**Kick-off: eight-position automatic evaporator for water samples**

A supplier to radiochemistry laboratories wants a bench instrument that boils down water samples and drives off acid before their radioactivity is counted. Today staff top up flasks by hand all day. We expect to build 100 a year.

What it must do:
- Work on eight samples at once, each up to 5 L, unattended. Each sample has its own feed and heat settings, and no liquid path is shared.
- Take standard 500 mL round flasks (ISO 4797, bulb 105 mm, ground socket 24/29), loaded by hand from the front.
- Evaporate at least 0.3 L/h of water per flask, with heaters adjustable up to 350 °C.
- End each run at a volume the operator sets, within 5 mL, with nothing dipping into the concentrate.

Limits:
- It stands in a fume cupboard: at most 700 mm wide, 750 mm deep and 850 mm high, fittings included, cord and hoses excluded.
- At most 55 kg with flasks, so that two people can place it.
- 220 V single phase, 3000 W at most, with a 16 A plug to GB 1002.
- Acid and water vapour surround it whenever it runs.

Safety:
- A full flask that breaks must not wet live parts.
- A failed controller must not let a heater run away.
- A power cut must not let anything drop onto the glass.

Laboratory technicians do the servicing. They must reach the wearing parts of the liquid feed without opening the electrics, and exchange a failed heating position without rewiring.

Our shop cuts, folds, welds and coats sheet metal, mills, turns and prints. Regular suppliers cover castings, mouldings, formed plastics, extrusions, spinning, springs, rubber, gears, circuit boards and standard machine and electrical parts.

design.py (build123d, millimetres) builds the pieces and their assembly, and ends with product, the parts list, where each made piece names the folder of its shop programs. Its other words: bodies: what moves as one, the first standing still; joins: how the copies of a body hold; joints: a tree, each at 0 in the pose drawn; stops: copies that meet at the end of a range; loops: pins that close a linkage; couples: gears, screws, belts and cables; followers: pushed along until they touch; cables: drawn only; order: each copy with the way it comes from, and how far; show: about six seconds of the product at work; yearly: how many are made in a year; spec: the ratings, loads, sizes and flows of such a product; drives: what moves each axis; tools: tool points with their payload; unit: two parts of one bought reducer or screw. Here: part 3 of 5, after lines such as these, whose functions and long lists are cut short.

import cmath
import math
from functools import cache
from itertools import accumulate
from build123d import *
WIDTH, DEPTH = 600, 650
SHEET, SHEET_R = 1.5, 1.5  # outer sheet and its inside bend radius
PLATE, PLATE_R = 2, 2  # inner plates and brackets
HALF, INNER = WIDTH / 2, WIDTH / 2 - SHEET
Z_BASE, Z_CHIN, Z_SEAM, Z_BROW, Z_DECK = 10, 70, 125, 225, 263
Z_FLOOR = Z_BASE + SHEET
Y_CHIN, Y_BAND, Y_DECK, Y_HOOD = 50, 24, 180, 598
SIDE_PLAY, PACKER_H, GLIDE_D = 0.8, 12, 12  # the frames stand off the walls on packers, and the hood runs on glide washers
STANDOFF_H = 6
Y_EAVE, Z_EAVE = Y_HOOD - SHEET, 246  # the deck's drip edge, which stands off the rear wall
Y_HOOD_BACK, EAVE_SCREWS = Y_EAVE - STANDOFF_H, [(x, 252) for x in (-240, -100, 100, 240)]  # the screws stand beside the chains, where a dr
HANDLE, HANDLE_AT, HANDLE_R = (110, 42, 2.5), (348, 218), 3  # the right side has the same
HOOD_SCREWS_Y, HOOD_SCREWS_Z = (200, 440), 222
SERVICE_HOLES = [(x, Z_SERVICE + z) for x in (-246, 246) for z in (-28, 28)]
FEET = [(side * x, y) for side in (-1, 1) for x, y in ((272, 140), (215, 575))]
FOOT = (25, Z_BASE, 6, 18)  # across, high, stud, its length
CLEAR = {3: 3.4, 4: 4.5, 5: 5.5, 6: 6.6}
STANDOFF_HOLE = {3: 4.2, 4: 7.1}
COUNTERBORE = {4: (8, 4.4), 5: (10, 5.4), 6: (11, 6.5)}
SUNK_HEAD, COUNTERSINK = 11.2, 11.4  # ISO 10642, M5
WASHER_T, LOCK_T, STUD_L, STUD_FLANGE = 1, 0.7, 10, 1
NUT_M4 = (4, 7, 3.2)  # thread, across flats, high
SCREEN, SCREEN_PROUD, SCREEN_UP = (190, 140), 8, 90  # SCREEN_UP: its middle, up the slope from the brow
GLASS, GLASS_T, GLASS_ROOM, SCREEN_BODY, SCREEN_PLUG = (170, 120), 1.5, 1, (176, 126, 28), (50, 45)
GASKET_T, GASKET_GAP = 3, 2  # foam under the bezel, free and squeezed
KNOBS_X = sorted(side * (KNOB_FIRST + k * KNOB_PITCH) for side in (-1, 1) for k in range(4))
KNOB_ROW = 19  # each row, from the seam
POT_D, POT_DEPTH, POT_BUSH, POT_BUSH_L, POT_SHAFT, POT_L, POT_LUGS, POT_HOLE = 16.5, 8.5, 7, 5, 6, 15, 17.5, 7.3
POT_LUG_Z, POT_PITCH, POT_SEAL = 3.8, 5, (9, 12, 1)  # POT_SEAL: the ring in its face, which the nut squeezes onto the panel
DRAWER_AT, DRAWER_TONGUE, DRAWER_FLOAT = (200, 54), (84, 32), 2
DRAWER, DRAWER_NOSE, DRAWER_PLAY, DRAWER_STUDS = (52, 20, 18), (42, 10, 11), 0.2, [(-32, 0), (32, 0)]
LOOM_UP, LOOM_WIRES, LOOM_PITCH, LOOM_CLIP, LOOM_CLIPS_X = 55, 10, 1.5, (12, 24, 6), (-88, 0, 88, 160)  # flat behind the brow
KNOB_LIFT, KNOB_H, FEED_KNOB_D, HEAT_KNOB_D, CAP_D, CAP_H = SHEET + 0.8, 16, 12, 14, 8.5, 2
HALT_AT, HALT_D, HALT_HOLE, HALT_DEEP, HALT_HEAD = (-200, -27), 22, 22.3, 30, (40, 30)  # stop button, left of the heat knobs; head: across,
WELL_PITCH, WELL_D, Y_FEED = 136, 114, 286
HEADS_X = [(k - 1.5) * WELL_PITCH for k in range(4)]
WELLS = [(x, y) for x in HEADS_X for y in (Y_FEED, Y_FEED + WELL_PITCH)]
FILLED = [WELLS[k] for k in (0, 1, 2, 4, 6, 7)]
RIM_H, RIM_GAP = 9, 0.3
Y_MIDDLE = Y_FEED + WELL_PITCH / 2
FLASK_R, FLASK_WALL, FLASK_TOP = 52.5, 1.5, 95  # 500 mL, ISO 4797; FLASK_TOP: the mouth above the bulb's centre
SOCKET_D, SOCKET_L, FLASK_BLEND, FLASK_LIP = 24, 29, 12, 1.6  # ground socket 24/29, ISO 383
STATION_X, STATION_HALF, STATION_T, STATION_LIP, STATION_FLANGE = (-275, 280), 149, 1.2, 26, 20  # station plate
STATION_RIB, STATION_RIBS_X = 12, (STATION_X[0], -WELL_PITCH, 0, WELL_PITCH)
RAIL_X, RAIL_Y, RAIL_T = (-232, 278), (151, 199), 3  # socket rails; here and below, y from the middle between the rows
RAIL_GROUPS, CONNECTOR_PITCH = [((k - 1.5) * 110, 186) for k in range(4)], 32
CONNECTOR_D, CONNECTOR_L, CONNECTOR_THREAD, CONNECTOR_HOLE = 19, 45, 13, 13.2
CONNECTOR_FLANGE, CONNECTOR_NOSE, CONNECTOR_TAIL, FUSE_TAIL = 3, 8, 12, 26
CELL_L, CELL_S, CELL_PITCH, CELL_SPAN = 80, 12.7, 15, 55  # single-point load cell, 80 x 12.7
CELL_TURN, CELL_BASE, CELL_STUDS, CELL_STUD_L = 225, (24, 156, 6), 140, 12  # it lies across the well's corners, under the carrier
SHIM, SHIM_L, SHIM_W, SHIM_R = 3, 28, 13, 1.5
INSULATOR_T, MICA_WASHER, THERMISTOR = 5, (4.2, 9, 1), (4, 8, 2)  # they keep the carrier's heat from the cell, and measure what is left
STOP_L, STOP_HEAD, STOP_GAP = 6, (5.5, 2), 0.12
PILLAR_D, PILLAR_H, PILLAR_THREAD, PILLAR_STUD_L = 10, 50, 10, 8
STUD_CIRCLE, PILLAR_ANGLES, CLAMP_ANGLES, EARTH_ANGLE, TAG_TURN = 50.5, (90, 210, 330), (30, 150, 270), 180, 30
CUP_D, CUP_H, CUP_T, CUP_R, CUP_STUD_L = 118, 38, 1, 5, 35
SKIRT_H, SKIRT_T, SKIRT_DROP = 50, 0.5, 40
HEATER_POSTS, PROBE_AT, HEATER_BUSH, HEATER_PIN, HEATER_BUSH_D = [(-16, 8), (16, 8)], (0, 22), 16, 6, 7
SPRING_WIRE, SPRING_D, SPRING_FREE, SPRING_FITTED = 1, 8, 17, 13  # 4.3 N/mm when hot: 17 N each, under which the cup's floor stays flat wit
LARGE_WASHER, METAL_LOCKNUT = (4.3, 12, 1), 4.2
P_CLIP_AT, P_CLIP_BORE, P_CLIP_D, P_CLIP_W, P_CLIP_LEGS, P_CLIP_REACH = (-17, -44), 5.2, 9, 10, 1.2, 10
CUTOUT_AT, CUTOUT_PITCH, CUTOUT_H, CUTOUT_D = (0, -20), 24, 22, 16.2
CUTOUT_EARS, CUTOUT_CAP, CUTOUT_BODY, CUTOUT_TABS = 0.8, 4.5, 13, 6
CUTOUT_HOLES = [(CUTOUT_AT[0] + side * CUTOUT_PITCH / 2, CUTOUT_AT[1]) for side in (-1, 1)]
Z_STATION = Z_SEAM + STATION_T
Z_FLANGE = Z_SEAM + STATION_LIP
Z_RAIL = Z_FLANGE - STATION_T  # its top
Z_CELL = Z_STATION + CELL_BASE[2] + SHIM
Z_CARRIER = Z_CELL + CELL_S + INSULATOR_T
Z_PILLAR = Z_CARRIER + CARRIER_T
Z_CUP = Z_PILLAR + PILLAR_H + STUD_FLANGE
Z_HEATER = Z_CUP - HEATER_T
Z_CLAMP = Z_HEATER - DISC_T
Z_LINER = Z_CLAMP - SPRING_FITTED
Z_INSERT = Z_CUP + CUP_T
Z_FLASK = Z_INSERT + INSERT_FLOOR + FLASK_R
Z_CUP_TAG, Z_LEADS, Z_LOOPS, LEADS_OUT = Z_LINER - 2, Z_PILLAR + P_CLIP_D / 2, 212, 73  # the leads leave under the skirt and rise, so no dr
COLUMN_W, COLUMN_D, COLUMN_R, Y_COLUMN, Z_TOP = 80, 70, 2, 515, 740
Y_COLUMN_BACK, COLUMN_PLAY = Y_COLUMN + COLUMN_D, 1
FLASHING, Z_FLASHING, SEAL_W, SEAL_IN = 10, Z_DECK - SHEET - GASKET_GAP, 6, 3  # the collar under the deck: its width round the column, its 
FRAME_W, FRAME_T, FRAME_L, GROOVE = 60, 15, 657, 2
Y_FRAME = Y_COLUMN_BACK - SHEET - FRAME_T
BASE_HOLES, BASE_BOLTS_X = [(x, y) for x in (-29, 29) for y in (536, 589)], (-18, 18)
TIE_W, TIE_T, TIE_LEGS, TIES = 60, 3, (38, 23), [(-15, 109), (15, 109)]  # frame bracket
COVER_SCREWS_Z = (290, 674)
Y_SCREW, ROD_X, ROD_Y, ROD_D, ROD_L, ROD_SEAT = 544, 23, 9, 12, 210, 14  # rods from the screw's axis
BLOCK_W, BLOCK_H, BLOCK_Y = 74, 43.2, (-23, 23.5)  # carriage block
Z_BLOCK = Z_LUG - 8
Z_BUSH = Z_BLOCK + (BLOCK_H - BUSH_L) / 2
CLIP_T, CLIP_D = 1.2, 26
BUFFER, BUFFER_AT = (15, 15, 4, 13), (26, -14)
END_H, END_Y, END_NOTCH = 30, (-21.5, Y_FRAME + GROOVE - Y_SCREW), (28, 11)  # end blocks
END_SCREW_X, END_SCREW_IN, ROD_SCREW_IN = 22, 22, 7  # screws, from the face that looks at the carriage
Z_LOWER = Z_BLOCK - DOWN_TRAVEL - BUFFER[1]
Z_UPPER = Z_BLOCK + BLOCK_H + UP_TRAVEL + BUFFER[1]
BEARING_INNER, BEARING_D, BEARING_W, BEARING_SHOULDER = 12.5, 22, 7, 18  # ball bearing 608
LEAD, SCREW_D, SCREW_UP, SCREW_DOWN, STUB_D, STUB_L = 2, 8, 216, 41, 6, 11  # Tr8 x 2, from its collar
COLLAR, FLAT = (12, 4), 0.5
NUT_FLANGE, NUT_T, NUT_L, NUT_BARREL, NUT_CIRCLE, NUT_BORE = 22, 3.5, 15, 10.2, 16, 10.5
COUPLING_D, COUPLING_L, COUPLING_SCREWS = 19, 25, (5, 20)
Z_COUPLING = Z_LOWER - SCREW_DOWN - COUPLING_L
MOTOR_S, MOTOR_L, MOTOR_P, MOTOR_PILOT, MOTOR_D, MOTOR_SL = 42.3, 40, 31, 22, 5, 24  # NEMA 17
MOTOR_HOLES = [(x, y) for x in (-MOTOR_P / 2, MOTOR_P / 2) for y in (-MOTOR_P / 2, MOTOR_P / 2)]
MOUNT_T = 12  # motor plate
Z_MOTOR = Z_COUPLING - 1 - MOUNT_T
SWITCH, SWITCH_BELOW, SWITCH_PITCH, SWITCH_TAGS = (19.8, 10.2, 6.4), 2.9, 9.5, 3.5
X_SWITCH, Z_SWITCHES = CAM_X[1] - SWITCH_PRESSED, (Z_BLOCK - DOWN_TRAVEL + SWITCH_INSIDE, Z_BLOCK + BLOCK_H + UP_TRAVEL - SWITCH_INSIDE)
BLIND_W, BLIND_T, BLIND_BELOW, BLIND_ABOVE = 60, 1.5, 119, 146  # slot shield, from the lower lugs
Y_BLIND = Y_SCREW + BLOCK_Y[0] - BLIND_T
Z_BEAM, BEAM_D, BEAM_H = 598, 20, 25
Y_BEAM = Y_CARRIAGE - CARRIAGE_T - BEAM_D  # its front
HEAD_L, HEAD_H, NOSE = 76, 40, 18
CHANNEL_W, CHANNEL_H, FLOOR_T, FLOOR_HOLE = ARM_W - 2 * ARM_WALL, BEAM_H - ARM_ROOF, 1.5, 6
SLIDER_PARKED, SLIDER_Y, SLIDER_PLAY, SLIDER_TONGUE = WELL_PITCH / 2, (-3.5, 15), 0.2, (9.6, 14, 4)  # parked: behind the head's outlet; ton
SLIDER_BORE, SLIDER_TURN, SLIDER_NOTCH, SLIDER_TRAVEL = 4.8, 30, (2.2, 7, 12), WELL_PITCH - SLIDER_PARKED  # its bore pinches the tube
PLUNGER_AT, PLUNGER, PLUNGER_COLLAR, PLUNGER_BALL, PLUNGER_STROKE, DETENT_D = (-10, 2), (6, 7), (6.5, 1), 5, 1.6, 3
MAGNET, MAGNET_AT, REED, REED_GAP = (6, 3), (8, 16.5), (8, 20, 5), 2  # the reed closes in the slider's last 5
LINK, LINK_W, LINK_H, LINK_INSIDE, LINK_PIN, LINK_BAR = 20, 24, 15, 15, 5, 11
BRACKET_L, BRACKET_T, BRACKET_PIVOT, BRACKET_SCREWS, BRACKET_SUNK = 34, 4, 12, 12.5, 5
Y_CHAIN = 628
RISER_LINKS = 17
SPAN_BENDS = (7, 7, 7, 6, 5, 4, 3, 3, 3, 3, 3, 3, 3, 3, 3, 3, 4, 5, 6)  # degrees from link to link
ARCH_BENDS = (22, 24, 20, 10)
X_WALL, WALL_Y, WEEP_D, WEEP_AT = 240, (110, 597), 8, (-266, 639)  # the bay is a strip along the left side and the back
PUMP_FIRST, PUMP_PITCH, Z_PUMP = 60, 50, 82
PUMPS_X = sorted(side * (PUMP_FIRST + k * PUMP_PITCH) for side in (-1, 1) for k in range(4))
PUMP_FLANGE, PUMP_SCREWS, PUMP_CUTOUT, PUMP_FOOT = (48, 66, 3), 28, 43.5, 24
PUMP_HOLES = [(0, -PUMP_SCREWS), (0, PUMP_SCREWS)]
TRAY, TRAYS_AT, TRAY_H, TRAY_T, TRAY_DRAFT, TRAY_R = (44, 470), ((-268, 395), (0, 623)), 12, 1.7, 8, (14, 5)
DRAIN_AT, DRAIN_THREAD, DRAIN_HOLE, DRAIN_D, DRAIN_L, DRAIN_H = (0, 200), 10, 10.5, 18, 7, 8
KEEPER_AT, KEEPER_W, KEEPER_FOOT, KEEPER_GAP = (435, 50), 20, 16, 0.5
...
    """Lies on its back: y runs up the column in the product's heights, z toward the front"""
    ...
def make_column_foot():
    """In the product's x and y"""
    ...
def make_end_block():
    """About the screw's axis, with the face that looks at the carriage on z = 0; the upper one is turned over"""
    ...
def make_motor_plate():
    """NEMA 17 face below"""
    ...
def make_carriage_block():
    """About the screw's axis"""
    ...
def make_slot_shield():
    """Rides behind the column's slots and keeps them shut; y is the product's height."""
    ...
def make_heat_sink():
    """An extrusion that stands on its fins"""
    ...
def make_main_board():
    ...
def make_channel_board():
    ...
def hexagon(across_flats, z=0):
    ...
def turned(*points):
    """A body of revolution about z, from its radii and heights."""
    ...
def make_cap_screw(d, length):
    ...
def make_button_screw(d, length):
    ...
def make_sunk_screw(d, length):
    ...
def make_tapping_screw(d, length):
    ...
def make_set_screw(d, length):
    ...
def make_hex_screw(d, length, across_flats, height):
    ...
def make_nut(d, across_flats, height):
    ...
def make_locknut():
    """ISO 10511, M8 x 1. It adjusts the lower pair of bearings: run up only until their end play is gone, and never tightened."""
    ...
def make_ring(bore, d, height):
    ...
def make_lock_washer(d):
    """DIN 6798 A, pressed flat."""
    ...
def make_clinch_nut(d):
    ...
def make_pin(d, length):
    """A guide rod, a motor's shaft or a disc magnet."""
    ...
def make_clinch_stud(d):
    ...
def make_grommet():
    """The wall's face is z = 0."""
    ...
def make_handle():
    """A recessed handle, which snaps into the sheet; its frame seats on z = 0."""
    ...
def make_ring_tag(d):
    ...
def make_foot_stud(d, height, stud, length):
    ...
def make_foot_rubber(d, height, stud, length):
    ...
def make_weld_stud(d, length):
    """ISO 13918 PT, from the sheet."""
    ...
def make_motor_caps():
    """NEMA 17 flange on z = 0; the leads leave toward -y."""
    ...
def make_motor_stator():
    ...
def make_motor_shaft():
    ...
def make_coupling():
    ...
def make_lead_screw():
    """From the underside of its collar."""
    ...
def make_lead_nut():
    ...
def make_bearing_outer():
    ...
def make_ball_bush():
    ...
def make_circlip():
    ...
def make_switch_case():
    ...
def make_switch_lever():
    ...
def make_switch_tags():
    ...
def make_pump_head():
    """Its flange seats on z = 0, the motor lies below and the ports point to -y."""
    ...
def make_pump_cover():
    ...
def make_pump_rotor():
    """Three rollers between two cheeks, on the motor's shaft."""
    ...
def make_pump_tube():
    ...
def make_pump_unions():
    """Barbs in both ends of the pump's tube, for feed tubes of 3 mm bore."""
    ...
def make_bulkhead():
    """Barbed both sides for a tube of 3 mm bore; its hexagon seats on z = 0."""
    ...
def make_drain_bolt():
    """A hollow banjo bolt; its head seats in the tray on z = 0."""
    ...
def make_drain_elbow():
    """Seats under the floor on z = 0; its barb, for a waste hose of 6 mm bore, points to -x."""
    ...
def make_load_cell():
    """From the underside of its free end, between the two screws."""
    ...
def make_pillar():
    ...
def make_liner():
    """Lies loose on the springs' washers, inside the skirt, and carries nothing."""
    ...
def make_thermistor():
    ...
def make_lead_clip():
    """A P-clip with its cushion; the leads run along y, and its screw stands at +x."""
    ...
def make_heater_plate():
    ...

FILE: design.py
def make_heater_pins():
    with BuildPart() as pins:
        extrude(Plane.XY.offset(-HEATER_BUSH) * circles((3, HEATER_POSTS)), amount=-HEATER_PIN)
    return pins.part


def make_probe():
    """The tail of the thermocouple that is cast into the heater."""
    with BuildPart() as probe:
        extrude(Plane.XY.offset(-HEATER_BUSH) * circles((5, [PROBE_AT])), amount=-HEATER_PIN)
    return probe.part


def make_cutout_cap():
    with BuildPart() as cap:
        with BuildSketch():
            SlotCenterToCenter(CUTOUT_PITCH, 8)
            with GridLocations(CUTOUT_PITCH, 0, 2, 1):
                Circle(CLEAR[3] / 2, mode=Mode.SUBTRACT)
        extrude(amount=CUTOUT_EARS)
        Cylinder(CUTOUT_D / 2, CUTOUT_CAP, align=LOW)
    return cap.part


def make_cutout_body():
    """With the reset button between its tabs."""
    return turned((0, CUTOUT_CAP), (7.5, CUTOUT_CAP), (7.5, CUTOUT_BODY), (1.5, CUTOUT_BODY), (1.5, CUTOUT_BODY + 4), (0, CUTOUT_BODY + 4))


def make_cutout_tabs():
    with BuildPart() as tabs:
        with Locations((-CUTOUT_TABS, 0, CUTOUT_BODY), (CUTOUT_TABS, 0, CUTOUT_BODY)):
            Box(0.8, 6.3, CUTOUT_H - CUTOUT_BODY, align=LOW)
    return tabs.part


def make_flask():
    """A 500 mL round flask with a 24/29 socket, about the bulb's centre."""
    def glass(wall):
        neck, socket = SOCKET_D / 2 - SOCKET_L / 20 + FLASK_WALL - wall, FLASK_TOP - SOCKET_L
        with BuildSketch(Plane.XZ) as half:
            Circle(FLASK_R - wall)
            Polygon((0, 0), (neck + 1, 0), (neck + 1, socket - 2), (neck, socket), (neck + SOCKET_L / 20, FLASK_TOP), (0, FLASK_TOP), align=None)
            split(bisect_by=Plane.YZ)
            fillet(half.vertices().sort_by_distance((neck + 1, FLASK_R - wall))[0], FLASK_BLEND + wall)
        return half.sketch

    with BuildPart() as flask:
        revolve(glass(0), Axis.Z)
        with Locations((0, 0, FLASK_TOP - FLASK_LIP)):
            Torus(SOCKET_D / 2 + FLASK_WALL + 0.3, FLASK_LIP - 0.1)
        revolve(glass(FLASK_WALL), Axis.Z, mode=Mode.SUBTRACT)
    return flask.part


# ================================================================ Controls
def make_screen_case():
    """The panel's face is z = 0; the bezel stands on its gasket."""
    with BuildPart() as case:
        with BuildSketch(Plane.XY.offset(GASKET_GAP)):
            RectangleRounded(*SCREEN, 5)
        extrude(amount=SCREEN_PROUD - GASKET_GAP)
        fillet(case.faces().sort_by(Axis.Z)[-1].edges(), 2)
        with Locations((0, 0, SCREEN_PROUD)):
            Box(*[side + 2 * GLASS_ROOM for side in GLASS], GLASS_T, align=HIGH, mode=Mode.SUBTRACT)
        with Locations((0, 0, GASKET_GAP)):
            Box(*SCREEN_BODY[:2], SCREEN_BODY[2] + GASKET_GAP, align=HIGH)
        with Locations(*[at(x, y, -SCREEN_BODY[2], DOWN) for x, y in SCREEN_SCREWS]):
            Hole(4 / 2, M4_THREAD)
        with Locations((*SCREEN_PLUG, -SCREEN_BODY[2])):
            Box(22, 9, PLUG_H, align=HIGH)
    return case.part


def make_screen_gasket():
    with BuildPart() as gasket:
        with BuildSketch(Plane.XY.offset(GASKET_GAP)):
            RectangleRounded(SCREEN[0] - 1, SCREEN[1] - 1, 4.5)
            Rectangle(SCREEN_BODY[0] + 1, SCREEN_BODY[1] + 1, mode=Mode.SUBTRACT)
        extrude(amount=-GASKET_T)
    return gasket.part


def make_screen_glass():
    with BuildPart() as glass:
        with Locations((0, 0, SCREEN_PROUD)):
            Box(*GLASS, GLASS_T, align=HIGH)
    return glass.part


def make_pot_body():
    """Seats on the panel's back at z = 0; the lugs point to -y."""
    with BuildPart() as body:
        Cylinder(POT_D / 2, POT_DEPTH, align=HIGH)
        Cylinder(POT_BUSH / 2, POT_BUSH_L, align=LOW)
        with Locations((0, 0, -POT_LUG_Z)):
            Box(14, POT_LUGS - 5, 1.4, align=(Align.CENTER, Align.MAX, Align.MIN))
            with GridLocations(POT_PITCH, 0, 3, 1):
                Box(2.2, POT_LUGS, 0.5, align=(Align.CENTER, Align.MAX, Align.MIN))
        with Locations((0, 0, POT_BUSH_L)):
            Hole(POT_SHAFT / 2 + 0.03, POT_BUSH_L + 1.5)
        with Locations((0, 0, -POT_SEAL[2])):
            add(make_ring(*POT_SEAL), mode=Mode.SUBTRACT)
    return body.part


def d_shaft(d):
    with BuildPart() as shaft:
        with Locations((0, 0, POT_L)):
            Cylinder(d / 2, POT_L + 1.5, align=HIGH)
            with Locations((0, d / 2 - 1.5)):
                Box(d, d, 8, align=(Align.CENTER, Align.MIN, Align.MAX), mode=Mode.SUBTRACT)
    return shaft.part


def make_pot_shaft():
    return d_shaft(POT_SHAFT)


def knob_hollow():
    """Room for the nut, and the seat that grips the shaft."""
    with BuildPart() as hollow:
        add(d_shaft(POT_SHAFT - 0.04))
        Cylinder(5.3, POT_BUSH_L + 0.3, align=LOW)
    return hollow.part


def make_feed_knob():
    top = KNOB_LIFT + KNOB_H
    with BuildPart() as knob:
        with Locations((0, 0, KNOB_LIFT)):
            Cylinder(FEED_KNOB_D / 2, KNOB_H, align=LOW)
        chamfer(knob.edges().group_by(Axis.Z)[-1], 1)
        add(knob_hollow(), mode=Mode.SUBTRACT)
        with Locations((0, FEED_KNOB_D / 2, top)):
            Box(0.8, FEED_KNOB_D / 2, 0.8, mode=Mode.SUBTRACT)  # the mark
    return knob.part


def make_heat_knob():
    top, skirt, grip = KNOB_LIFT + KNOB_H - CAP_H, HEAT_KNOB_D / 2, CAP_D / 2 + 0.5
    with BuildPart() as knob:
        add(turned((0, KNOB_LIFT), (skirt, KNOB_LIFT), (skirt, KNOB_LIFT + 3.5), (grip + 0.8, KNOB_LIFT + 4.5), (grip, top), (0, top)))
        with Locations((0, 0, KNOB_LIFT + 3.5)):
            Box(1.6, skirt - 0.6, top - KNOB_LIFT - 3.5, align=(Align.CENTER, Align.MAX, Align.MIN))  # the pointer
        add(knob_hollow(), mode=Mode.SUBTRACT)
    return knob.part


def make_knob_cap():
    with BuildPart() as cap:
        with Locations((0, 0, KNOB_LIFT + KNOB_H)):
            Cylinder(CAP_D / 2, CAP_H, align=HIGH)
        fillet(cap.edges().group_by(Axis.Z)[-1], 0.6)
    return cap.part


def make_stop_button():
    """Its collar seats on z = 0; the contacts lie at the end of its stem."""
    stem, (head, high) = HALT_D / 2, HALT_HEAD
    return turned((0, -HALT_DEEP), (stem, -HALT_DEEP), (stem, 0), (stem + 4, 0), (stem + 4, 4), (stem, 6), (stem, high - 12),
                  (head / 2, high - 8), (head / 2, high - 4), (head / 2 - 4, high), (0, high))


# ================================================================ Electrics
def terminal_screws(spots, z, d):
    with BuildPart() as screws:
        with Locations(*[(x, y, z) for x, y in spots]):
            Cylinder(d / 2, TERMINAL_H, align=LOW)
            with Locations((0, 0, TERMINAL_H)):
                Box(d, 1, 1.6, mode=Mode.SUBTRACT)
    return screws.part


def make_relay_base():
    with BuildPart() as base:
        with BuildSketch():
            RectangleRounded(*SSR[:2], 2)
            with GridLocations(SSR_PITCH, 0, 2, 1):
                Circle(CLEAR[4] / 2, mode=Mode.SUBTRACT)
        extrude(amount=SSR_BASE)
    return base.part


def make_relay_body():
    with BuildPart() as body:
        with BuildSketch(Plane.XY.offset(SSR_BASE)):
            RectangleRounded(SSR[0] - 1, SSR[1] - 1, 2)
            with GridLocations(SSR_PITCH + 10, 0, 2, 1):
                SlotCenterToCenter(10, 10, mode=Mode.SUBTRACT)  # room for the screws' heads
        extrude(amount=SSR[2] - SSR_BASE)
        with Locations((0, 0, SSR_SEAT)):
            with GridLocations(SSR_PITCH + 6, 2 * SSR_TY, 2, 2):
                Box(17, 11, SSR[2], align=LOW, mode=Mode.SUBTRACT)
    return body.part


def make_supply():
    """Its terminals lie at +x."""
    length, width, height = PSU
    with BuildPart() as supply:
        with Locations((-PSU_STEP / 2, 0)):
            Box(length - PSU_STEP, width, height, align=LOW)
        Box(length, width, 1.5, align=LOW)
        with Locations((-PSU_STEP / 2, 0, height)):
            with GridLocations(14, 0, 13, 1):
                Box(5, width - 24, 2, mode=Mode.SUBTRACT)  # vents
        with Locations(*[at(x, y, 0, DOWN) for x, y in PSU_HOLES]):
            Hole(4 / 2, PSU_DEEP)  # M4
    return supply.part


def make_supply_strip():
    x, y = PSU_TERMINALS[4]
    with BuildPart() as strip:
        with Locations((x, y, 1.5)):
            Box(PSU_STEP - 2, 9 * PSU_PITCH + 1.5, PSU_SEAT - 1.5, align=LOW)
            with GridLocations(0, PSU_PITCH, 1, 10):
                Box(PSU_STEP - 2, 1.5, PSU_SEAT + 6, align=LOW)
    return strip.part

def make_bus_body():
    with BuildPart() as body:
        Box(*BUS, align=LOW)
        with BuildSketch():
            SlotCenterToCenter(2 * BUS_EARS, 12, rotation=90)
            add(circles((CLEAR[4], [(0, -BUS_EARS), (0, BUS_EARS)])), mode=Mode.SUBTRACT)
        extrude(amount=EAR_T)
        add(make_bus_bar(), mode=Mode.SUBTRACT)
        extrude(Plane.XY.offset(BUS_SEAT) * circles((4.5, BUS_TERMINALS)), amount=BUS[2], mode=Mode.SUBTRACT)
    return body.part


def make_bus_bar():
    with BuildPart() as bar:
        with Locations((0, 0, BUS_SEAT)):
            Box(8, BUS[1] - 4, 6, align=HIGH)
    return bar.part


def shrouded_case(size, terminals):
    """A case with its screw terminals sunk in wells."""
    with BuildPart() as case:
        Box(*size, align=LOW)
        fillet(case.edges().filter_by(Axis.Z), 2)
        extrude(Plane.XY.offset(size[2]) * circles((8, terminals)), amount=-WELL_DEEP, mode=Mode.SUBTRACT)
    return case.part


def make_contactor():
    with BuildPart() as contactor:
        add(shrouded_case(CONTACTOR, CONTACTOR_TERMINALS))
        with BuildSketch():
            SlotCenterToCenter(2 * CONTACTOR_EARS, 12)
            with GridLocations(2 * CONTACTOR_EARS, 0, 2, 1):
                Circle(CLEAR[4] / 2, mode=Mode.SUBTRACT)
        extrude(amount=EAR_T)
    return contactor.part


def make_breaker():
    """Its face seats on the wall at z = 0, the terminals lie at +z."""
    with BuildPart() as breaker:
        add(shrouded_case(BREAKER, BREAKER_TERMINALS))
        Box(BREAKER_WINDOW[0] - 2, BREAKER_WINDOW[1] - 2, SHEET + 0.5, align=HIGH)
        with Locations(*[at(side * BREAKER_SCREWS, 0, 0, DOWN) for side in (-1, 1)]):
            Hole(3 / 2, M3_THREAD)
    return breaker.part


def make_breaker_rocker():
    with BuildPart() as rocker:
        with BuildSketch(Plane.XZ):
            Polygon((-12, -SHEET - 0.5), (12, -SHEET - 0.5), (12, -3), (0, -3.5), (-12, -7), align=None)
        extrude(amount=6.5, both=True)
    return rocker.part


def make_socket():
    """Its flange seats on z = 0, and the plug screws onto its nose."""
    r, flange, nose = CONNECTOR_THREAD / 2, CONNECTOR_D / 2, CONNECTOR_FLANGE + CONNECTOR_NOSE
    return turned((0, -CONNECTOR_TAIL), (r, -CONNECTOR_TAIL), (r, 0), (flange, 0), (flange, CONNECTOR_FLANGE), (r, CONNECTOR_FLANGE), (r, nose), (0, nose))


def make_station_plug():
    r, outer, nose = CONNECTOR_THREAD / 2, CONNECTOR_D / 2, CONNECTOR_NOSE + 1
    return turned((0, nose), (r, nose), (r, 0), (outer, 0), (outer, 14), (8, 15), (8, CONNECTOR_L - 6), (6, CONNECTOR_L), (0, CONNECTOR_L))


def drawer_half():
    """Seats on its tongue at z = 0; the wires leave at +z."""
    with BuildPart() as half:
        Box(*DRAWER, align=LOW)
        with BuildSketch():
            SlotCenterPoint((0, 0), DRAWER_STUDS[1], 12)
            add(circles((CLEAR[3], DRAWER_STUDS)), mode=Mode.SUBTRACT)
        extrude(amount=EAR_T)
    return half.part


def make_hood_socket():
    """The tub's half: its nose, with the shrouded live contacts, floats in the case and finds the plug by its taper."""
    with BuildPart() as socket:
        add(drawer_half())
        Box(*DRAWER_NOSE, align=HIGH)
        chamfer(socket.faces().sort_by(Axis.Z)[0].edges(), DRAWER_FLOAT)
    return socket.part


def make_hood_plug():
    """The hood's half: nothing stands out below the flange."""
    length, width, high = DRAWER_NOSE
    with BuildPart() as plug:
        add(drawer_half())
        Box(length + 2 * DRAWER_PLAY, width + 2 * DRAWER_PLAY, high - 2 * SHEET + 1, align=LOW, mode=Mode.SUBTRACT)
    return plug.part


def make_loom_clip():
    """Sticks on z = 0; the wires lie side by side and run along x."""
    with BuildPart() as clip:
        Box(*LOOM_CLIP, align=LOW)
        with Locations((0, 0, POT_LUG_Z - 0.25)):
            Box(LOOM_CLIP[0], (LOOM_WIRES + 1) * LOOM_PITCH, LOOM_PITCH, mode=Mode.SUBTRACT)
    return clip.part


def make_fuse_holder():
    """Its flange seats on z = 0, under the cap that holds the fuse."""
    r, flange = CONNECTOR_THREAD / 2, CONNECTOR_D / 2 - 1
    return turned((0, -FUSE_TAIL), (r - 1, -FUSE_TAIL), (r - 1, -CONNECTOR_TAIL), (r, -CONNECTOR_TAIL), (r, 0), (flange, 0), (flange, CONNECTOR_FLANGE),
                  (6, CONNECTOR_FLANGE), (6, 12), (0, 12))


def make_gland():
    """Its hexagon seats on z = 0."""
    with BuildPart() as gland:
        add(turned((0, -8), (GLAND_D / 2, -8), (GLAND_D / 2, 0), (12, 0), (12, 0.75 * GLAND_H), (8, GLAND_H), (0, GLAND_H)))
        extrude(hexagon(25), amount=6.5)
        extrude(hexagon(25, 7.5), amount=10)
        Hole(CORD_D / 2)
    return gland.part


def make_fan_frame():
    """It blows toward its struts, on z = 0."""
    with BuildPart() as frame:
        with BuildSketch(Plane.XY, Plane.XY.offset(FAN_T - FAN_FLANGE)):
            RectangleRounded(FAN_S, FAN_S, 3.5)
            add(circles((FAN_HOLE, square(FAN_P))), mode=Mode.SUBTRACT)
        extrude(amount=FAN_FLANGE)
        Cylinder(FAN_S / 2 - 0.2, FAN_T, align=LOW)
        Hole(FAN_BORE / 2)
        Cylinder(FAN_HUB / 2, FAN_STRUT, align=LOW)
        Box(FAN_BORE + 1, 4, FAN_STRUT, align=LOW)
        Box(4, FAN_BORE + 1, FAN_STRUT, align=LOW)
        Cylinder(1.5, FAN_T / 2, align=LOW)  # the spindle
    return frame.part


def make_fan_rotor():
    low, high = FAN_STRUT + 0.4, FAN_T - 0.5
    with BuildPart() as rotor:
        with PolarLocations(FAN_BORE / 4 + 6, 7):
            with Locations((0, 0, (low + high) / 2)):
                Box(FAN_BORE / 2 - 14, 22, 1.2, rotation=(50, 0, 0))  # blades
        with Locations((0, 0, low)):
            Cylinder(FAN_HUB / 2, high - low, align=LOW)
            Cylinder(FAN_BORE / 2 - 1, high - low, align=LOW, mode=Mode.INTERSECT)
        Cylinder(1.53, FAN_T / 2 + 0.05, align=LOW, mode=Mode.SUBTRACT)
    return rotor.part


def make_speaker_frame():
    """Its rim seats on z = 0, the magnet lies at +z."""
    with BuildPart() as frame:
        with BuildSketch():
            RectangleRounded(SPEAKER_W, SPEAKER_W, 3.5)
            add(circles((3.2, square(SPEAKER_P))), mode=Mode.SUBTRACT)
        extrude(amount=SPEAKER_RIM)
        add(turned((0, 0), (18, 0), (18, SPEAKER_RIM), (15, 9), (15, SPEAKER_DEEP), (0, SPEAKER_DEEP)))
        add(turned((0, 0), (17, 0), (17, 1.6), (6, 8), (0, 8)), mode=Mode.SUBTRACT)
    return frame.part


def make_speaker_cone():
    return turned((0, 4), (6, 6), (17, 0.8), (17, 1.2), (6, 6.4), (0, 4.4))


def make_plug_body():
    """The cord enters at z = 0"""
    with BuildPart() as body:
        add(turned((0, 0), (CORD_D / 2 + 1.5, 0), (CORD_D / 2 + 3, 18), (PLUG_D / 2, 34), (PLUG_D / 2, PLUG_L), (0, PLUG_L)))
    return body.part


def make_plug_pins():
    with BuildPart() as pins:
        with BuildSketch(Plane.XY.offset(PLUG_L)):  # GB 1002, 16 A
            with Locations((0, 11.1)):
                Rectangle(1.8, 8.1)
            with Locations(Location((-8.2, -4.8), -30), Location((8.2, -4.8), 30)):
                Rectangle(1.8, 8.1)
        extrude(amount=18)
    return pins.part


# ================================================================ Where the copies stand
def spread(spots, z, way=UP, across=None):
    return [at(x, y, z, way, across) for x, y in spots]


def upright(spots, y, way):
    """Places on a wall across the product, from their x and z."""
    return [at(x, y, z, way) for x, z in spots]


def on(places, spots, z, way=UP):
    """Places given in the coordinates of other places."""
    return [place * at(x, y, z, way) for place in places for x, y in spots]


def chain_links(start, end, bends):
    """Links with these bends between them, turned to lead from start to end: y, z and heading of each. Points are y + z j."""
    turn = math.degrees(cmath.phase((end - start) / chain_chord(bends)))
    headings = list(accumulate(bends, initial=turn))
    pivots = accumulate((cmath.rect(LINK, math.radians(h)) for h in headings), initial=start)
    return [(p.real, p.imag, h) for p, h in zip(pivots, headings)]


def chain_chord(bends):
    return sum(cmath.rect(LINK, math.radians(h)) for h in accumulate(bends, initial=0))


Z_HEAD_SEAT = Z_BEAM + HEAD_H - BRACKET_SUNK
CHAIN_FOOT, CHAIN_HEAD = complex(Y_CHAIN, Z_SEAM + BRACKET_PIVOT), complex(Y_FEED, Z_HEAD_SEAT + BRACKET_PIVOT)
CHAIN_KNEE = CHAIN_FOOT + RISER_LINKS * LINK * 1j
SPAN, ARCH, REACH = abs(chain_chord(SPAN_BENDS)), abs(chain_chord(ARCH_BENDS)), abs(CHAIN_HEAD - CHAIN_KNEE)
CHAIN_CROWN = CHAIN_KNEE + cmath.rect(SPAN, cmath.phase(CHAIN_HEAD - CHAIN_KNEE) - math.acos((SPAN**2 + REACH**2 - ARCH**2) / (2 * SPAN * REACH)))
RISER_RUN = chain_links(CHAIN_FOOT, CHAIN_KNEE, [0] * (RISER_LINKS - 1))
SPAN_RUN = chain_links(CHAIN_KNEE, CHAIN_CROWN, SPAN_BENDS)
ARCH_RUN = chain_links(CHAIN_CROWN, CHAIN_HEAD, ARCH_BENDS)
CHAINS = [Pos(x, 0, 0) for x in HEADS_X]
LEDGE_BRACKETS = [at(x, Y_CHAIN, Z_SEAM) for x in HEADS_X]
HEAD_BRACKETS = [at(x, Y_FEED, Z_HEAD_SEAT) for x in HEADS_X]

SIDES = (LEFT, RIGHT)
Y_PANEL, Y_REAR, X_SIDE = DEPTH + SHEET, DEPTH - SHEET, INNER - SIDE_PLAY
SCREEN_PLACE = SLOPE.location * Pos(0, SCREEN_UP)
FEED_KNOBS = [FASCIA.location * Location((x, KNOB_ROW, -SHEET), (0, 0, 180)) for x in KNOBS_X]
HEAT_KNOBS = [BAND.location * Pos(x, -KNOB_ROW, -SHEET) for x in KNOBS_X]
POTS = FEED_KNOBS + HEAT_KNOBS
HALT_PLACE = BAND.location * Pos(*HALT_AT)
DRAWER_HALVES = [at(*DRAWER_AT, Z_SEAM - SHEET, DOWN), at(*DRAWER_AT, Z_SEAM + SHEET)]
FANS = upright([(x, Z_FANS) for x in FANS_X], Y_HOOD_BACK, FRONT)
SPEAKER_PLACE = at(X_SPEAKER, Y_HOOD_BACK, Z_FANS, FRONT)
FITTINGS = [at(-HALF, y, z, LEFT) for y, z in BULKHEADS]
PUMPS = [at(x, WALL_Y[1] + SHEET, Z_PUMP, BACK, LEFT) for x in PUMPS_X]
TRAYS = [at(*centre, Z_FLOOR, UP, across) for centre, across in zip(TRAYS_AT, (RIGHT, FRONT))]
ARMS = [Pos(x, Y_BEAM, Z_BEAM) for x in HEADS_X]
SLIDERS = [Pos(x, Y_FEED + SLIDER_PARKED, Z_BEAM) for x in HEADS_X]
PLUNGERS = on(SLIDERS, [PLUNGER_AT], FLOOR_T + SLIDER_PLAY, DOWN)
REEDS = [slider * Pos(CHANNEL_W / 2, SLIDER_TRAVEL + SLIDER_Y[1] + REED_GAP, CHANNEL_H) for slider in SLIDERS]
GROMMET_PLACE = at(GROMMET_AT[0], WALL_Y[1], GROMMET_AT[1], FRONT)

PSU_PLACE, SINK_PLACE = spread([PSU_AT, SINK_AT], Z_FLOOR, UP, BACK)
RELAYS = on([SINK_PLACE], [(0, -y) for y in RELAYS_Y], SINK[2])
BUS_PLACES = dict(zip(BUSES, spread(BUSES.values(), Z_BOARD)))
CONTACTOR_PLACE = at(*CONTACTOR_AT, Z_BOARD)
BREAKER_PLACE = at(BREAKER_AT[0], Y_REAR, BREAKER_AT[1], FRONT, UP)
GLAND_PLACE = at(GLAND_AT[0], DEPTH, GLAND_AT[1], BACK)
MAIN_PLACE, CHANNEL_PLACES = at(*MAIN_AT, Z_BOARD), spread(CHANNELS_AT, Z_BOARD)
EARTH_TAGS = [at(*TUB_STUD, Z_FLOOR, UP, LEFT), at(*HOOD_STUD, Z_SEAM + SHEET, UP, BACK), at(*PLATE_STUD, Z_FLANGE + STUD_FLANGE)]
SINK_TAG = SINK_PLACE * at(*SINK_EARTH, SINK[2], UP, LEFT)
PLUG_PLACE = at(*PLUG_AT, PLUG_D / 2, FRONT)

ROWS = [RIGHT, LEFT] * len(HEADS_X)  # the rear stations are turned round, so that their leads leave to the rear
STATIONS = [at(x, y, 0, UP, across) for (x, y), across in zip(WELLS, ROWS)]
CELLS = [station * Rot(0, 0, CELL_TURN) for station in STATIONS]
AXIS = [(0, 0)]
HEATERS, CUTOUTS = on(STATIONS, AXIS, Z_HEATER), on(STATIONS, [CUTOUT_AT], Z_CLAMP, DOWN)
CUP_TAGS = [place * Rot(0, 0, TAG_TURN) for place in on(STATIONS, CUP_EARTH, Z_CUP_TAG, DOWN)]
THERMISTORS = [cell * at(CELL_S / 2, CELL_TIP[1], Z_CELL + CELL_S / 2, RIGHT, DOWN) for cell in CELLS]
RAILS = [at(0, Y_MIDDLE, Z_RAIL, DOWN), at(0, Y_MIDDLE, Z_RAIL - RAIL_T)]
FUSES = [at(x, y, Z_RAIL, UP, across) for (x, y), across in zip(both_rows(RAIL_GROUPS), ROWS)]
HEATER_SOCKETS, SENSOR_SOCKETS = [on(FUSES, [(side * CONNECTOR_PITCH, 0)], 0) for side in (-1, 1)]
PLATE_RIBS = [at(STATION_X[1] - STATION_T, Y_MIDDLE, Z_STATION, RIGHT), *[at(x, Y_MIDDLE, Z_SEAM, RIGHT, FRONT) for x in STATION_RIBS_X]]

RODS = [(-ROD_X, Y_SCREW + ROD_Y), (ROD_X, Y_SCREW + ROD_Y)]
END_BLOCKS = [at(0, Y_SCREW, Z_LOWER), at(0, Y_SCREW, Z_UPPER, DOWN, LEFT)]
BUFFERS = on(END_BLOCKS, [(side * BUFFER_AT[0], BUFFER_AT[1]) for side in (-1, 1)], 0, DOWN)
BEARINGS = [Pos(0, Y_SCREW, z) for z in (Z_LOWER - BEARING_W, Z_LOWER - END_H, Z_UPPER + END_H - BEARING_W)]
MOTOR_PLACE = at(0, Y_SCREW, Z_MOTOR, UP, BACK)
SWITCHES = [at(X_SWITCH, Y_FRAME - SWITCH[2], Z_SWITCHES[0], BACK, UP), at(X_SWITCH, Y_FRAME, Z_SWITCHES[1], FRONT, DOWN)]

if __name__ == "__main__":
    cap, button, grub = cache(make_cap_screw), cache(make_button_screw), cache(make_set_screw)
    nut_m3, nut_m4, nut_m6, thin_nut_m6 = make_nut(3, 5.5, 2.4), make_nut(*NUT_M4), make_nut(6, 10, 5.2), make_nut(6, 10, 3)
    clinch_m3, clinch_m4, motor_caps, motor_stator = make_clinch_nut(3), make_clinch_nut(4), make_motor_caps(), make_motor_stator()

    def copies(piece, places):
        return [place * piece for place in places]

    assembly = Compound(children=[
        make_tub(),  # Tub-1
        make_tub_front(),  # Tub front-1
        make_tub_back(),  # Tub back-1
        *copies(make_side_packer(), [at(x, 0, 0, RIGHT) for x in (-INNER, X_SIDE)]),  # Side packer
        *copies(make_side_frame(), [at(x, 0, 0, RIGHT) for x in (-X_SIDE, X_SIDE - SHEET)]),  # Side frame
        *copies(clinch_m3, [at(-way[0] * (X_SIDE - SHEET), y, HOOD_SCREWS_Z, way) for way in SIDES for y in HOOD_SCREWS_Y]),  # Side nut
        *copies(make_ring(CLEAR[3], GLIDE_D, SIDE_PLAY), [at(way[0] * X_SIDE, y, HOOD_SCREWS_Z, way) for way in SIDES for y in HOOD_SCREWS_Y]),  # Glide washer
        make_frame_bracket(),  # Frame bracket-1
        *copies(clinch_m4, upright(TIES, Y_FRAME + FRAME_T + TIE_T, BACK)),  # Tie nut
        *copies(make_ring(3, STANDOFF_HOLE[3], STANDOFF_H), spread(BOARD_SCREWS, Z_BASE)),  # Board standoff
        *copies(make_ring(4, STANDOFF_HOLE[4], STANDOFF_H), spread(GEAR_SCREWS, Z_BASE)),  # Switchgear standoff
        *copies(make_clinch_stud(4), [tag * Pos(0, 0, -SHEET) for tag in EARTH_TAGS[:2]]),  # Earth stud
        at(*PLATE_STUD, Z_FLANGE) * make_weld_stud(4, STUD_L),  # Plate stud-1
        *copies(make_ring_tag(4), [*EARTH_TAGS, SINK_TAG]),  # Earth tag
        *copies(make_lock_washer(4), on([*EARTH_TAGS, SINK_TAG], [(0, 0)], TAG_T)),  # Earth lock washer
        *copies(nut_m4, on(EARTH_TAGS, [(0, 0)], TAG_T + LOCK_T)),  # Earth nut
        SINK_TAG * Pos(0, 0, TAG_T + LOCK_T) * cap(4, 8),  # Earth screw-1
        *copies(make_foot_stud(*FOOT), spread(FEET, Z_BASE)),  # Foot stud
        *copies(make_foot_rubber(*FOOT), spread(FEET, Z_BASE)),  # Foot
        *copies(nut_m6, spread(FEET, Z_FLOOR)),  # Foot nut
        make_hood(),  # Hood-1
        make_hood_front(),  # Hood front-1
        make_hood_back(),  # Hood back-1
        *copies(make_hood_eave(), [at(0, Y_HOOD, 0, FRONT), at(0, Y_EAVE, 0, BACK, LEFT)]),  # Hood eave
        *copies(make_ring(4, STANDOFF_HOLE[4], STANDOFF_H), upright(EAVE_SCREWS, Y_HOOD_BACK, BACK)),  # Eave standoff
        *copies(button(4, 6), upright(EAVE_SCREWS, Y_HOOD, BACK)),  # Eave screw
        *copies(make_handle(), [at(way[0] * HALF, *HANDLE_AT, way) for way in SIDES]),  # Handle
        *copies(make_well_rim(), spread(WELLS, Z_DECK - SHEET - RIM_H, UP, FRONT)),  # Well rim
        *copies(button(3, 6), [at(way[0] * HALF, y, HOOD_SCREWS_Z, way) for way in SIDES for y in HOOD_SCREWS_Y]),  # Hood screw
        at(0, Y_PANEL, 0, FRONT) * make_service_panel(),  # Service panel-1
        *copies(clinch_m3, upright(SERVICE_HOLES, Y_REAR, FRONT)),  # Panel nut
        *copies(button(3, 6), upright(SERVICE_HOLES, Y_PANEL, BACK)),  # Panel screw
        *copies(make_fan_frame(), FANS),  # Fan frame
        *copies(make_fan_rotor(), FANS),  # Fan rotor
        *copies(make_tapping_screw(5.5, 9.5), on(FANS, square(FAN_P), -SHEET, DOWN)),  # Fan screw
        SPEAKER_PLACE * make_speaker_frame(),  # Speaker frame-1
        SPEAKER_PLACE * make_speaker_cone(),  # Speaker cone-1
        *copies(button(3, 8), on([SPEAKER_PLACE], square(SPEAKER_P), -SHEET, DOWN)),  # Speaker screw
        *copies(nut_m3, on([SPEAKER_PLACE], square(SPEAKER_P), SPEAKER_RIM)),  # Speaker nut
        SCREEN_PLACE * make_screen_case(),  # Screen case-1
        SCREEN_PLACE * make_screen_glass(),  # Screen glass-1
        SCREEN_PLACE * make_screen_gasket(),  # Screen gasket-1
        *copies(make_screen_clamp(), [SCREEN_PLACE, SCREEN_PLACE * Rot(0, 0, 180)]),  # Screen clamp
        *copies(cap(4, 8), on([SCREEN_PLACE], SCREEN_SCREWS, -SCREEN_BODY[2] - PLATE, DOWN)),  # Screen screw
        *copies(make_pot_body(), POTS),  # Potentiometer
        *copies(make_pot_shaft(), POTS),  # Potentiometer shaft
        *copies(make_ring(*POT_SEAL), on(POTS, AXIS, -POT_SEAL[2])),  # Potentiometer seal
        *copies(make_nut(POT_BUSH, 9, 2), on(POTS, [(0, 0)], SHEET)),  # Potentiometer nut
        *copies(make_feed_knob(), FEED_KNOBS),  # Feed knob
        *copies(make_heat_knob(), HEAT_KNOBS),  # Heat knob
        *copies(make_knob_cap(), HEAT_KNOBS),  # Heat knob cap
        *copies(make_loom_clip(), on([FASCIA.location], [(x, LOOM_UP) for x in LOOM_CLIPS_X], -SHEET, DOWN)),  # Loom clip
        DRAWER_HALVES[0] * make_hood_socket(),  # Hood socket-1
        DRAWER_HALVES[1] * make_hood_plug(),  # Hood plug-1
        *copies(make_clinch_stud(3), on(DRAWER_HALVES, DRAWER_STUDS, -SHEET)),  # Connector stud
        *copies(nut_m3, on(DRAWER_HALVES, DRAWER_STUDS, EAR_T)),  # Connector nut

        *copies(make_drip_tray(), TRAYS),  # Drip tray
        *copies(make_drain_bolt(), on(TRAYS, [DRAIN_AT], TRAY_T)),  # Drain bolt
        *copies(make_drain_elbow(), on(TRAYS, [DRAIN_AT], -SHEET)),  # Drain elbow
        Pos(-INNER, KEEPER_AT[0], 0) * make_tray_keeper(),  # Tray keeper-1
        at(PLATE - INNER, *KEEPER_AT, RIGHT) * clinch_m3,  # Keeper nut-1
        at(-HALF, *KEEPER_AT, LEFT) * button(3, 6),  # Keeper screw-1
        *copies(make_bulkhead(), FITTINGS),  # Bulkhead
        *copies(thin_nut_m6, on(FITTINGS, [(0, 0)], -SHEET, DOWN)),  # Bulkhead nut
        make_pump_wall(),  # Pump wall-1
        GROMMET_PLACE * make_grommet(),  # Grommet-1
        *copies(clinch_m3, on(PUMPS, PUMP_HOLES, -SHEET, DOWN)),  # Pump nut
        *copies(motor_caps, PUMPS),  # Pump motor caps
        *copies(motor_stator, PUMPS),  # Pump motor stator
        *copies(make_pump_head(), PUMPS),  # Pump head
        *copies(make_pump_cover(), PUMPS),  # Pump cover
        *copies(make_pump_rotor(), PUMPS),  # Pump rotor
        *copies(make_pump_tube(), PUMPS),  # Pump tube
        *copies(make_pump_unions(), PUMPS),  # Pump unions
        *copies(cap(3, 8), on(PUMPS, PUMP_HOLES, PUMP_FLANGE[2])),  # Pump screw

        PSU_PLACE * make_supply(),  # Power supply-1
        PSU_PLACE * make_supply_strip(),  # Supply strip-1
        PSU_PLACE * terminal_screws(PSU_TERMINALS, PSU_SEAT, 6.5),  # Supply terminals-1
        *copies(button(4, 5), spread(PSU_SCREWS, Z_BASE, DOWN)),  # Supply screw
        SINK_PLACE * make_heat_sink(),  # Heat sink-1
        *copies(button(4, 8), spread(SINK_SCREWS, Z_BASE, DOWN)),  # Sink screw
        *copies(make_relay_base(), RELAYS),  # Relay base
        *copies(make_relay_body(), RELAYS),  # Relay
        *copies(terminal_screws(SSR_TERMINALS, SSR_SEAT, 8), RELAYS),  # Relay terminals
        *copies(cap(4, 10), on([SINK_PLACE], RELAY_SCREWS, SINK[2] + SSR_BASE)),  # Relay screw
        *copies(make_bus_body(), BUS_PLACES.values()),  # Distribution block
        *copies(make_bus_bar(), BUS_PLACES.values()),  # Distribution bar
        CONTACTOR_PLACE * make_contactor(),  # Contactor-1
        CONTACTOR_PLACE * terminal_screws(CONTACTOR_TERMINALS, CONTACTOR[2] - WELL_DEEP, 7),  # Contactor terminals-1
        *copies(cap(4, 10), spread(GEAR_SCREWS, Z_BOARD + EAR_T)),  # Switchgear screw
        BREAKER_PLACE * make_breaker(),  # Breaker-1
        BREAKER_PLACE * make_breaker_rocker(),  # Breaker rocker-1
        BREAKER_PLACE * terminal_screws(BREAKER_TERMINALS, BREAKER[2] - WELL_DEEP, 7),  # Breaker terminals-1
        *copies(button(3, 8), on([BREAKER_PLACE], [(-BREAKER_SCREWS, 0), (BREAKER_SCREWS, 0)], -SHEET, DOWN)),  # Breaker screw
        GLAND_PLACE * make_gland(),  # Cord gland-1
        GLAND_PLACE * at(0, 0, -SHEET, DOWN) * make_nut(GLAND_D, 26, 6),  # Gland nut-1
        HALT_PLACE * make_stop_button(),  # Stop button-1
        HALT_PLACE * at(0, 0, -SHEET, DOWN) * make_nut(HALT_D, 28, 4),  # Stop button nut-1
        PLUG_PLACE * make_plug_body(),  # Mains plug-1
        PLUG_PLACE * make_plug_pins(),  # Plug pins-1
        MAIN_PLACE * make_main_board(),  # Main board-1
        *copies(make_channel_board(), CHANNEL_PLACES),  # Channel board
        *copies(button(3, 6), spread(BOARD_SCREWS, Z_BOARD + BOARD_T)),  # Board screw

        *copies(make_leg(), spread(LEGS, Z_FLOOR)),  # Leg
        *copies(button(5, 12), spread(LEGS, Z_BASE, DOWN) + spread(LEGS, Z_RAIL)),  # Leg screw
        *copies(make_socket_rail(), RAILS),  # Socket rail
        *copies(make_socket(), HEATER_SOCKETS),  # Heater socket
        *copies(make_socket(), SENSOR_SOCKETS),  # Sensor socket
        *copies(make_fuse_holder(), FUSES),  # Fuse holder
        *copies(make_nut(CONNECTOR_THREAD, 17, 4), on(HEATER_SOCKETS + SENSOR_SOCKETS + FUSES, AXIS, -RAIL_T, DOWN)),  # Socket nut
        *copies(make_station_plug(), on(HEATER_SOCKETS, AXIS, CONNECTOR_FLANGE)),  # Heater plug

        *copies(make_station_plug(), on(SENSOR_SOCKETS, AXIS, CONNECTOR_FLANGE)),  # Sensor plug
        make_station_plate(),  # Station plate-1
        *copies(make_plate_rib(), PLATE_RIBS),  # Plate rib
        *copies(button(4, 6), spread(PLATE_SCREWS, Z_FLANGE)),  # Plate screw
        *copies(make_weld_stud(5, CELL_STUD_L), on(STATIONS, rotated(CELL_FEET, CELL_TURN), Z_STATION)),  # Base stud
        *copies(make_cell_base(), on(CELLS, AXIS, Z_STATION)),  # Cell base
        *copies(make_nut(5, 8, 4.7), on(CELLS, CELL_FEET, Z_CELL - SHIM)),  # Base nut
        *copies(make_hex_screw(3, STOP_L, *STOP_HEAD), on(CELLS, [CELL_TIP], Z_CELL - STOP_GAP - STOP_HEAD[1])),  # Overload stop
        *copies(make_cell_shim(), on(CELLS, [CELL_ROOT], Z_CELL - SHIM)),  # Cell shim
        *copies(make_load_cell(), on(CELLS, [CELL_TIP], Z_CELL)),  # Load cell
        *copies(make_thermistor(), THERMISTORS),  # Thermistor
        *copies(make_cell_insulator(), on(CELLS, [CELL_TIP], Z_CELL + CELL_S)),  # Cell insulator
        *copies(make_sunk_screw(5, 20), on(CELLS, shifted([CELL_ROOT], CELL_HOLES), Z_STATION + (COUNTERSINK - SUNK_HEAD) / 2, DOWN)),  # Cell screw
        *copies(make_carrier(), on(STATIONS, AXIS, Z_CARRIER)),  # Carrier
        *copies(make_ring(*MICA_WASHER), on(CELLS, shifted([CELL_TIP], CELL_HOLES), Z_PILLAR)),  # Carrier washer
        *copies(cap(4, 20), on(CELLS, shifted([CELL_TIP], CELL_HOLES), Z_PILLAR + MICA_WASHER[2])),  # Carrier screw
        *copies(make_lead_clip(), on(STATIONS, [P_CLIP_AT], Z_PILLAR)),  # Lead clip
        *copies(button(4, 10), on(STATIONS, P_CLIP_SCREW, Z_CARRIER, DOWN)),  # Clip screw
        *copies(nut_m4, on(STATIONS, P_CLIP_SCREW, Z_PILLAR + P_CLIP_LEGS)),  # Clip nut
        *copies(make_pillar(), on(STATIONS, PILLARS, Z_PILLAR)),  # Pillar
        *copies(button(4, 10), on(STATIONS, PILLARS, Z_CARRIER, DOWN)),  # Pillar screw
        *copies(make_cup(), on(STATIONS, AXIS, Z_CUP)),  # Cup
        *copies(make_cup_skirt(), on(STATIONS, AXIS, Z_CUP - SKIRT_DROP)),  # Cup skirt
        *copies(make_weld_stud(4, CUP_STUD_L), on(STATIONS, CLAMP_STUDS + CUP_EARTH, Z_CUP, DOWN)),  # Cup stud
        *copies(make_weld_stud(4, PILLAR_STUD_L), on(STATIONS, PILLARS, Z_CUP, DOWN)),  # Pillar stud
        *copies(make_heater_plate(), HEATERS),  # Heater
        *copies(make_heater_pins(), HEATERS),  # Heater terminals
        *copies(make_probe(), HEATERS),  # Thermocouple
        *copies(make_heater_clamp(), on(STATIONS, AXIS, Z_CLAMP)),  # Heater clamp
        *copies(make_ring(SPRING_D - 2 * SPRING_WIRE, SPRING_D, SPRING_FITTED), on(STATIONS, CLAMP_STUDS, Z_LINER)),  # Heater spring
        *copies(make_ring(*LARGE_WASHER), on(STATIONS, CLAMP_STUDS, Z_LINER, DOWN)),  # Heater washer
        *copies(make_nut(*NUT_M4[:2], METAL_LOCKNUT), on(STATIONS, CLAMP_STUDS, Z_LINER - LARGE_WASHER[2], DOWN)),  # Heater nut
        *copies(make_cutout_cap(), CUTOUTS),  # Cut-out cap
        *copies(make_cutout_body(), CUTOUTS),  # Cut-out
        *copies(make_cutout_tabs(), CUTOUTS),  # Cut-out tabs
        *copies(button(3, 4), on(STATIONS, CUTOUT_HOLES, Z_CLAMP - CUTOUT_EARS, DOWN)),  # Cut-out screw
        *copies(make_liner(), on(STATIONS, AXIS, Z_LINER)),  # Liner
        *copies(make_ring_tag(4), CUP_TAGS),  # Cup tag
        *copies(make_lock_washer(4), on(CUP_TAGS, AXIS, TAG_T)),  # Cup lock washer
        *copies(nut_m4, on(CUP_TAGS, AXIS, -NUT_M4[2]) + on(CUP_TAGS, AXIS, TAG_T + LOCK_T)),  # Cup nut
        *copies(make_insert(), spread(WELLS, Z_INSERT)),  # Insert
        *copies(make_flask(), spread(FILLED, Z_FLASK)),  # Flask

        Pos(0, 0, Z_FLOOR) * make_column_foot(),  # Column foot-1
        *copies(button(6, 16), spread(BASE_HOLES, Z_BASE, DOWN)),  # Column screw
        at(0, Y_FRAME + FRAME_T, 0, FRONT) * make_column_frame(),  # Column frame-1
        *copies(cap(6, 20), spread([(x, Y_FRAME + FRAME_T / 2) for x in BASE_BOLTS_X], Z_FLOOR + COUNTERBORE[6][1], DOWN)),  # Frame screw
        *copies(cap(4, 20), upright(TIES, Y_FRAME, FRONT)),  # Tie screw
        *copies(make_end_block(), END_BLOCKS),  # End block
        Pos(0, Y_SCREW, Z_MOTOR) * make_motor_plate(),  # Motor plate-1
        *copies(cap(5, 16), upright(FRAME_BOLTS, Y_FRAME + FRAME_T - COUNTERBORE[5][1], BACK)),  # Block screw
        *copies(make_pin(ROD_D - 0.02, ROD_L), spread(RODS, Z_LOWER - ROD_SEAT)),  # Guide rod
        *copies(grub(4, 8), [block * at(way[0] * BLOCK_W / 2, ROD_Y, -ROD_SCREW_IN, way) for way in SIDES for block in END_BLOCKS]),  # Rod screw
        *copies(make_foot_stud(*BUFFER), BUFFERS),  # Buffer stud
        *copies(make_foot_rubber(*BUFFER), BUFFERS),  # Buffer
        *copies(make_bearing_outer(), BEARINGS),  # Bearing outer ring
        *copies(make_ring(SCREW_D, BEARING_INNER, BEARING_W), BEARINGS),  # Bearing inner ring
        Pos(0, Y_SCREW, Z_LOWER) * make_lead_screw(),  # Lead screw-1
        at(0, Y_SCREW, Z_LOWER - END_H, DOWN) * make_locknut(),  # Locknut-1
        Pos(0, Y_SCREW, Z_COUPLING) * make_coupling(),  # Coupling-1
        *copies(grub(4, 6), [at(FLAT - d / 2 - 6, Y_SCREW, Z_COUPLING + z, LEFT) for d, z in zip((MOTOR_D, STUB_D), COUPLING_SCREWS)]),  # Coupling screw
        MOTOR_PLACE * motor_caps,  # Lift motor caps-1
        MOTOR_PLACE * motor_stator,  # Lift motor stator-1
        MOTOR_PLACE * make_motor_shaft(),  # Lift motor shaft-1
        *copies(cap(3, 16), on([MOTOR_PLACE], MOTOR_HOLES, MOUNT_T)),  # Motor screw
        *copies(make_switch_case(), SWITCHES),  # Limit switch
        *copies(make_switch_lever(), SWITCHES),  # Switch lever
        *copies(make_switch_tags(), SWITCHES),  # Switch tags
        *copies(cap(2, 10), upright(SWITCH_SCREWS, Y_FRAME - SWITCH[2], FRONT)),  # Switch screw
        Pos(0, Y_COLUMN, 0) * make_column_cover(),  # Column cover-1
        at(0, Y_COLUMN_BACK, 0, FRONT) * make_column_back(),  # Column back-1
        Pos(0, Y_COLUMN, Z_TOP - SHEET) * make_column_cap(),  # Column cap-1
        make_column_collar(),  # Column collar-1
        Pos(0, Y_COLUMN, Z_FLASHING) * make_collar_seal(),  # Collar seal-1
        *copies(button(4, 10), upright([(0, z) for z in COVER_SCREWS_Z], Y_COLUMN_BACK, BACK)),  # Cover screw

        Pos(0, Y_SCREW, Z_BLOCK) * make_carriage_block(),  # Carriage block-1
        *copies(make_ball_bush(), spread(RODS, Z_BUSH)),  # Ball bush
        *copies(make_circlip(), spread(RODS, Z_BLOCK - CLIP_T - 0.1) + spread(RODS, Z_BLOCK + BLOCK_H + 0.1)),  # Circlip
        Pos(0, Y_SCREW, Z_BLOCK) * make_lead_nut(),  # Lead nut-1
        *copies(cap(3, 10), spread(shifted([(0, Y_SCREW)], NUT_SCREWS), Z_BLOCK - NUT_T, DOWN)),  # Nut screw
        at(0, Y_BLIND + BLIND_T, 0, FRONT) * make_slot_shield(),  # Slot shield-1
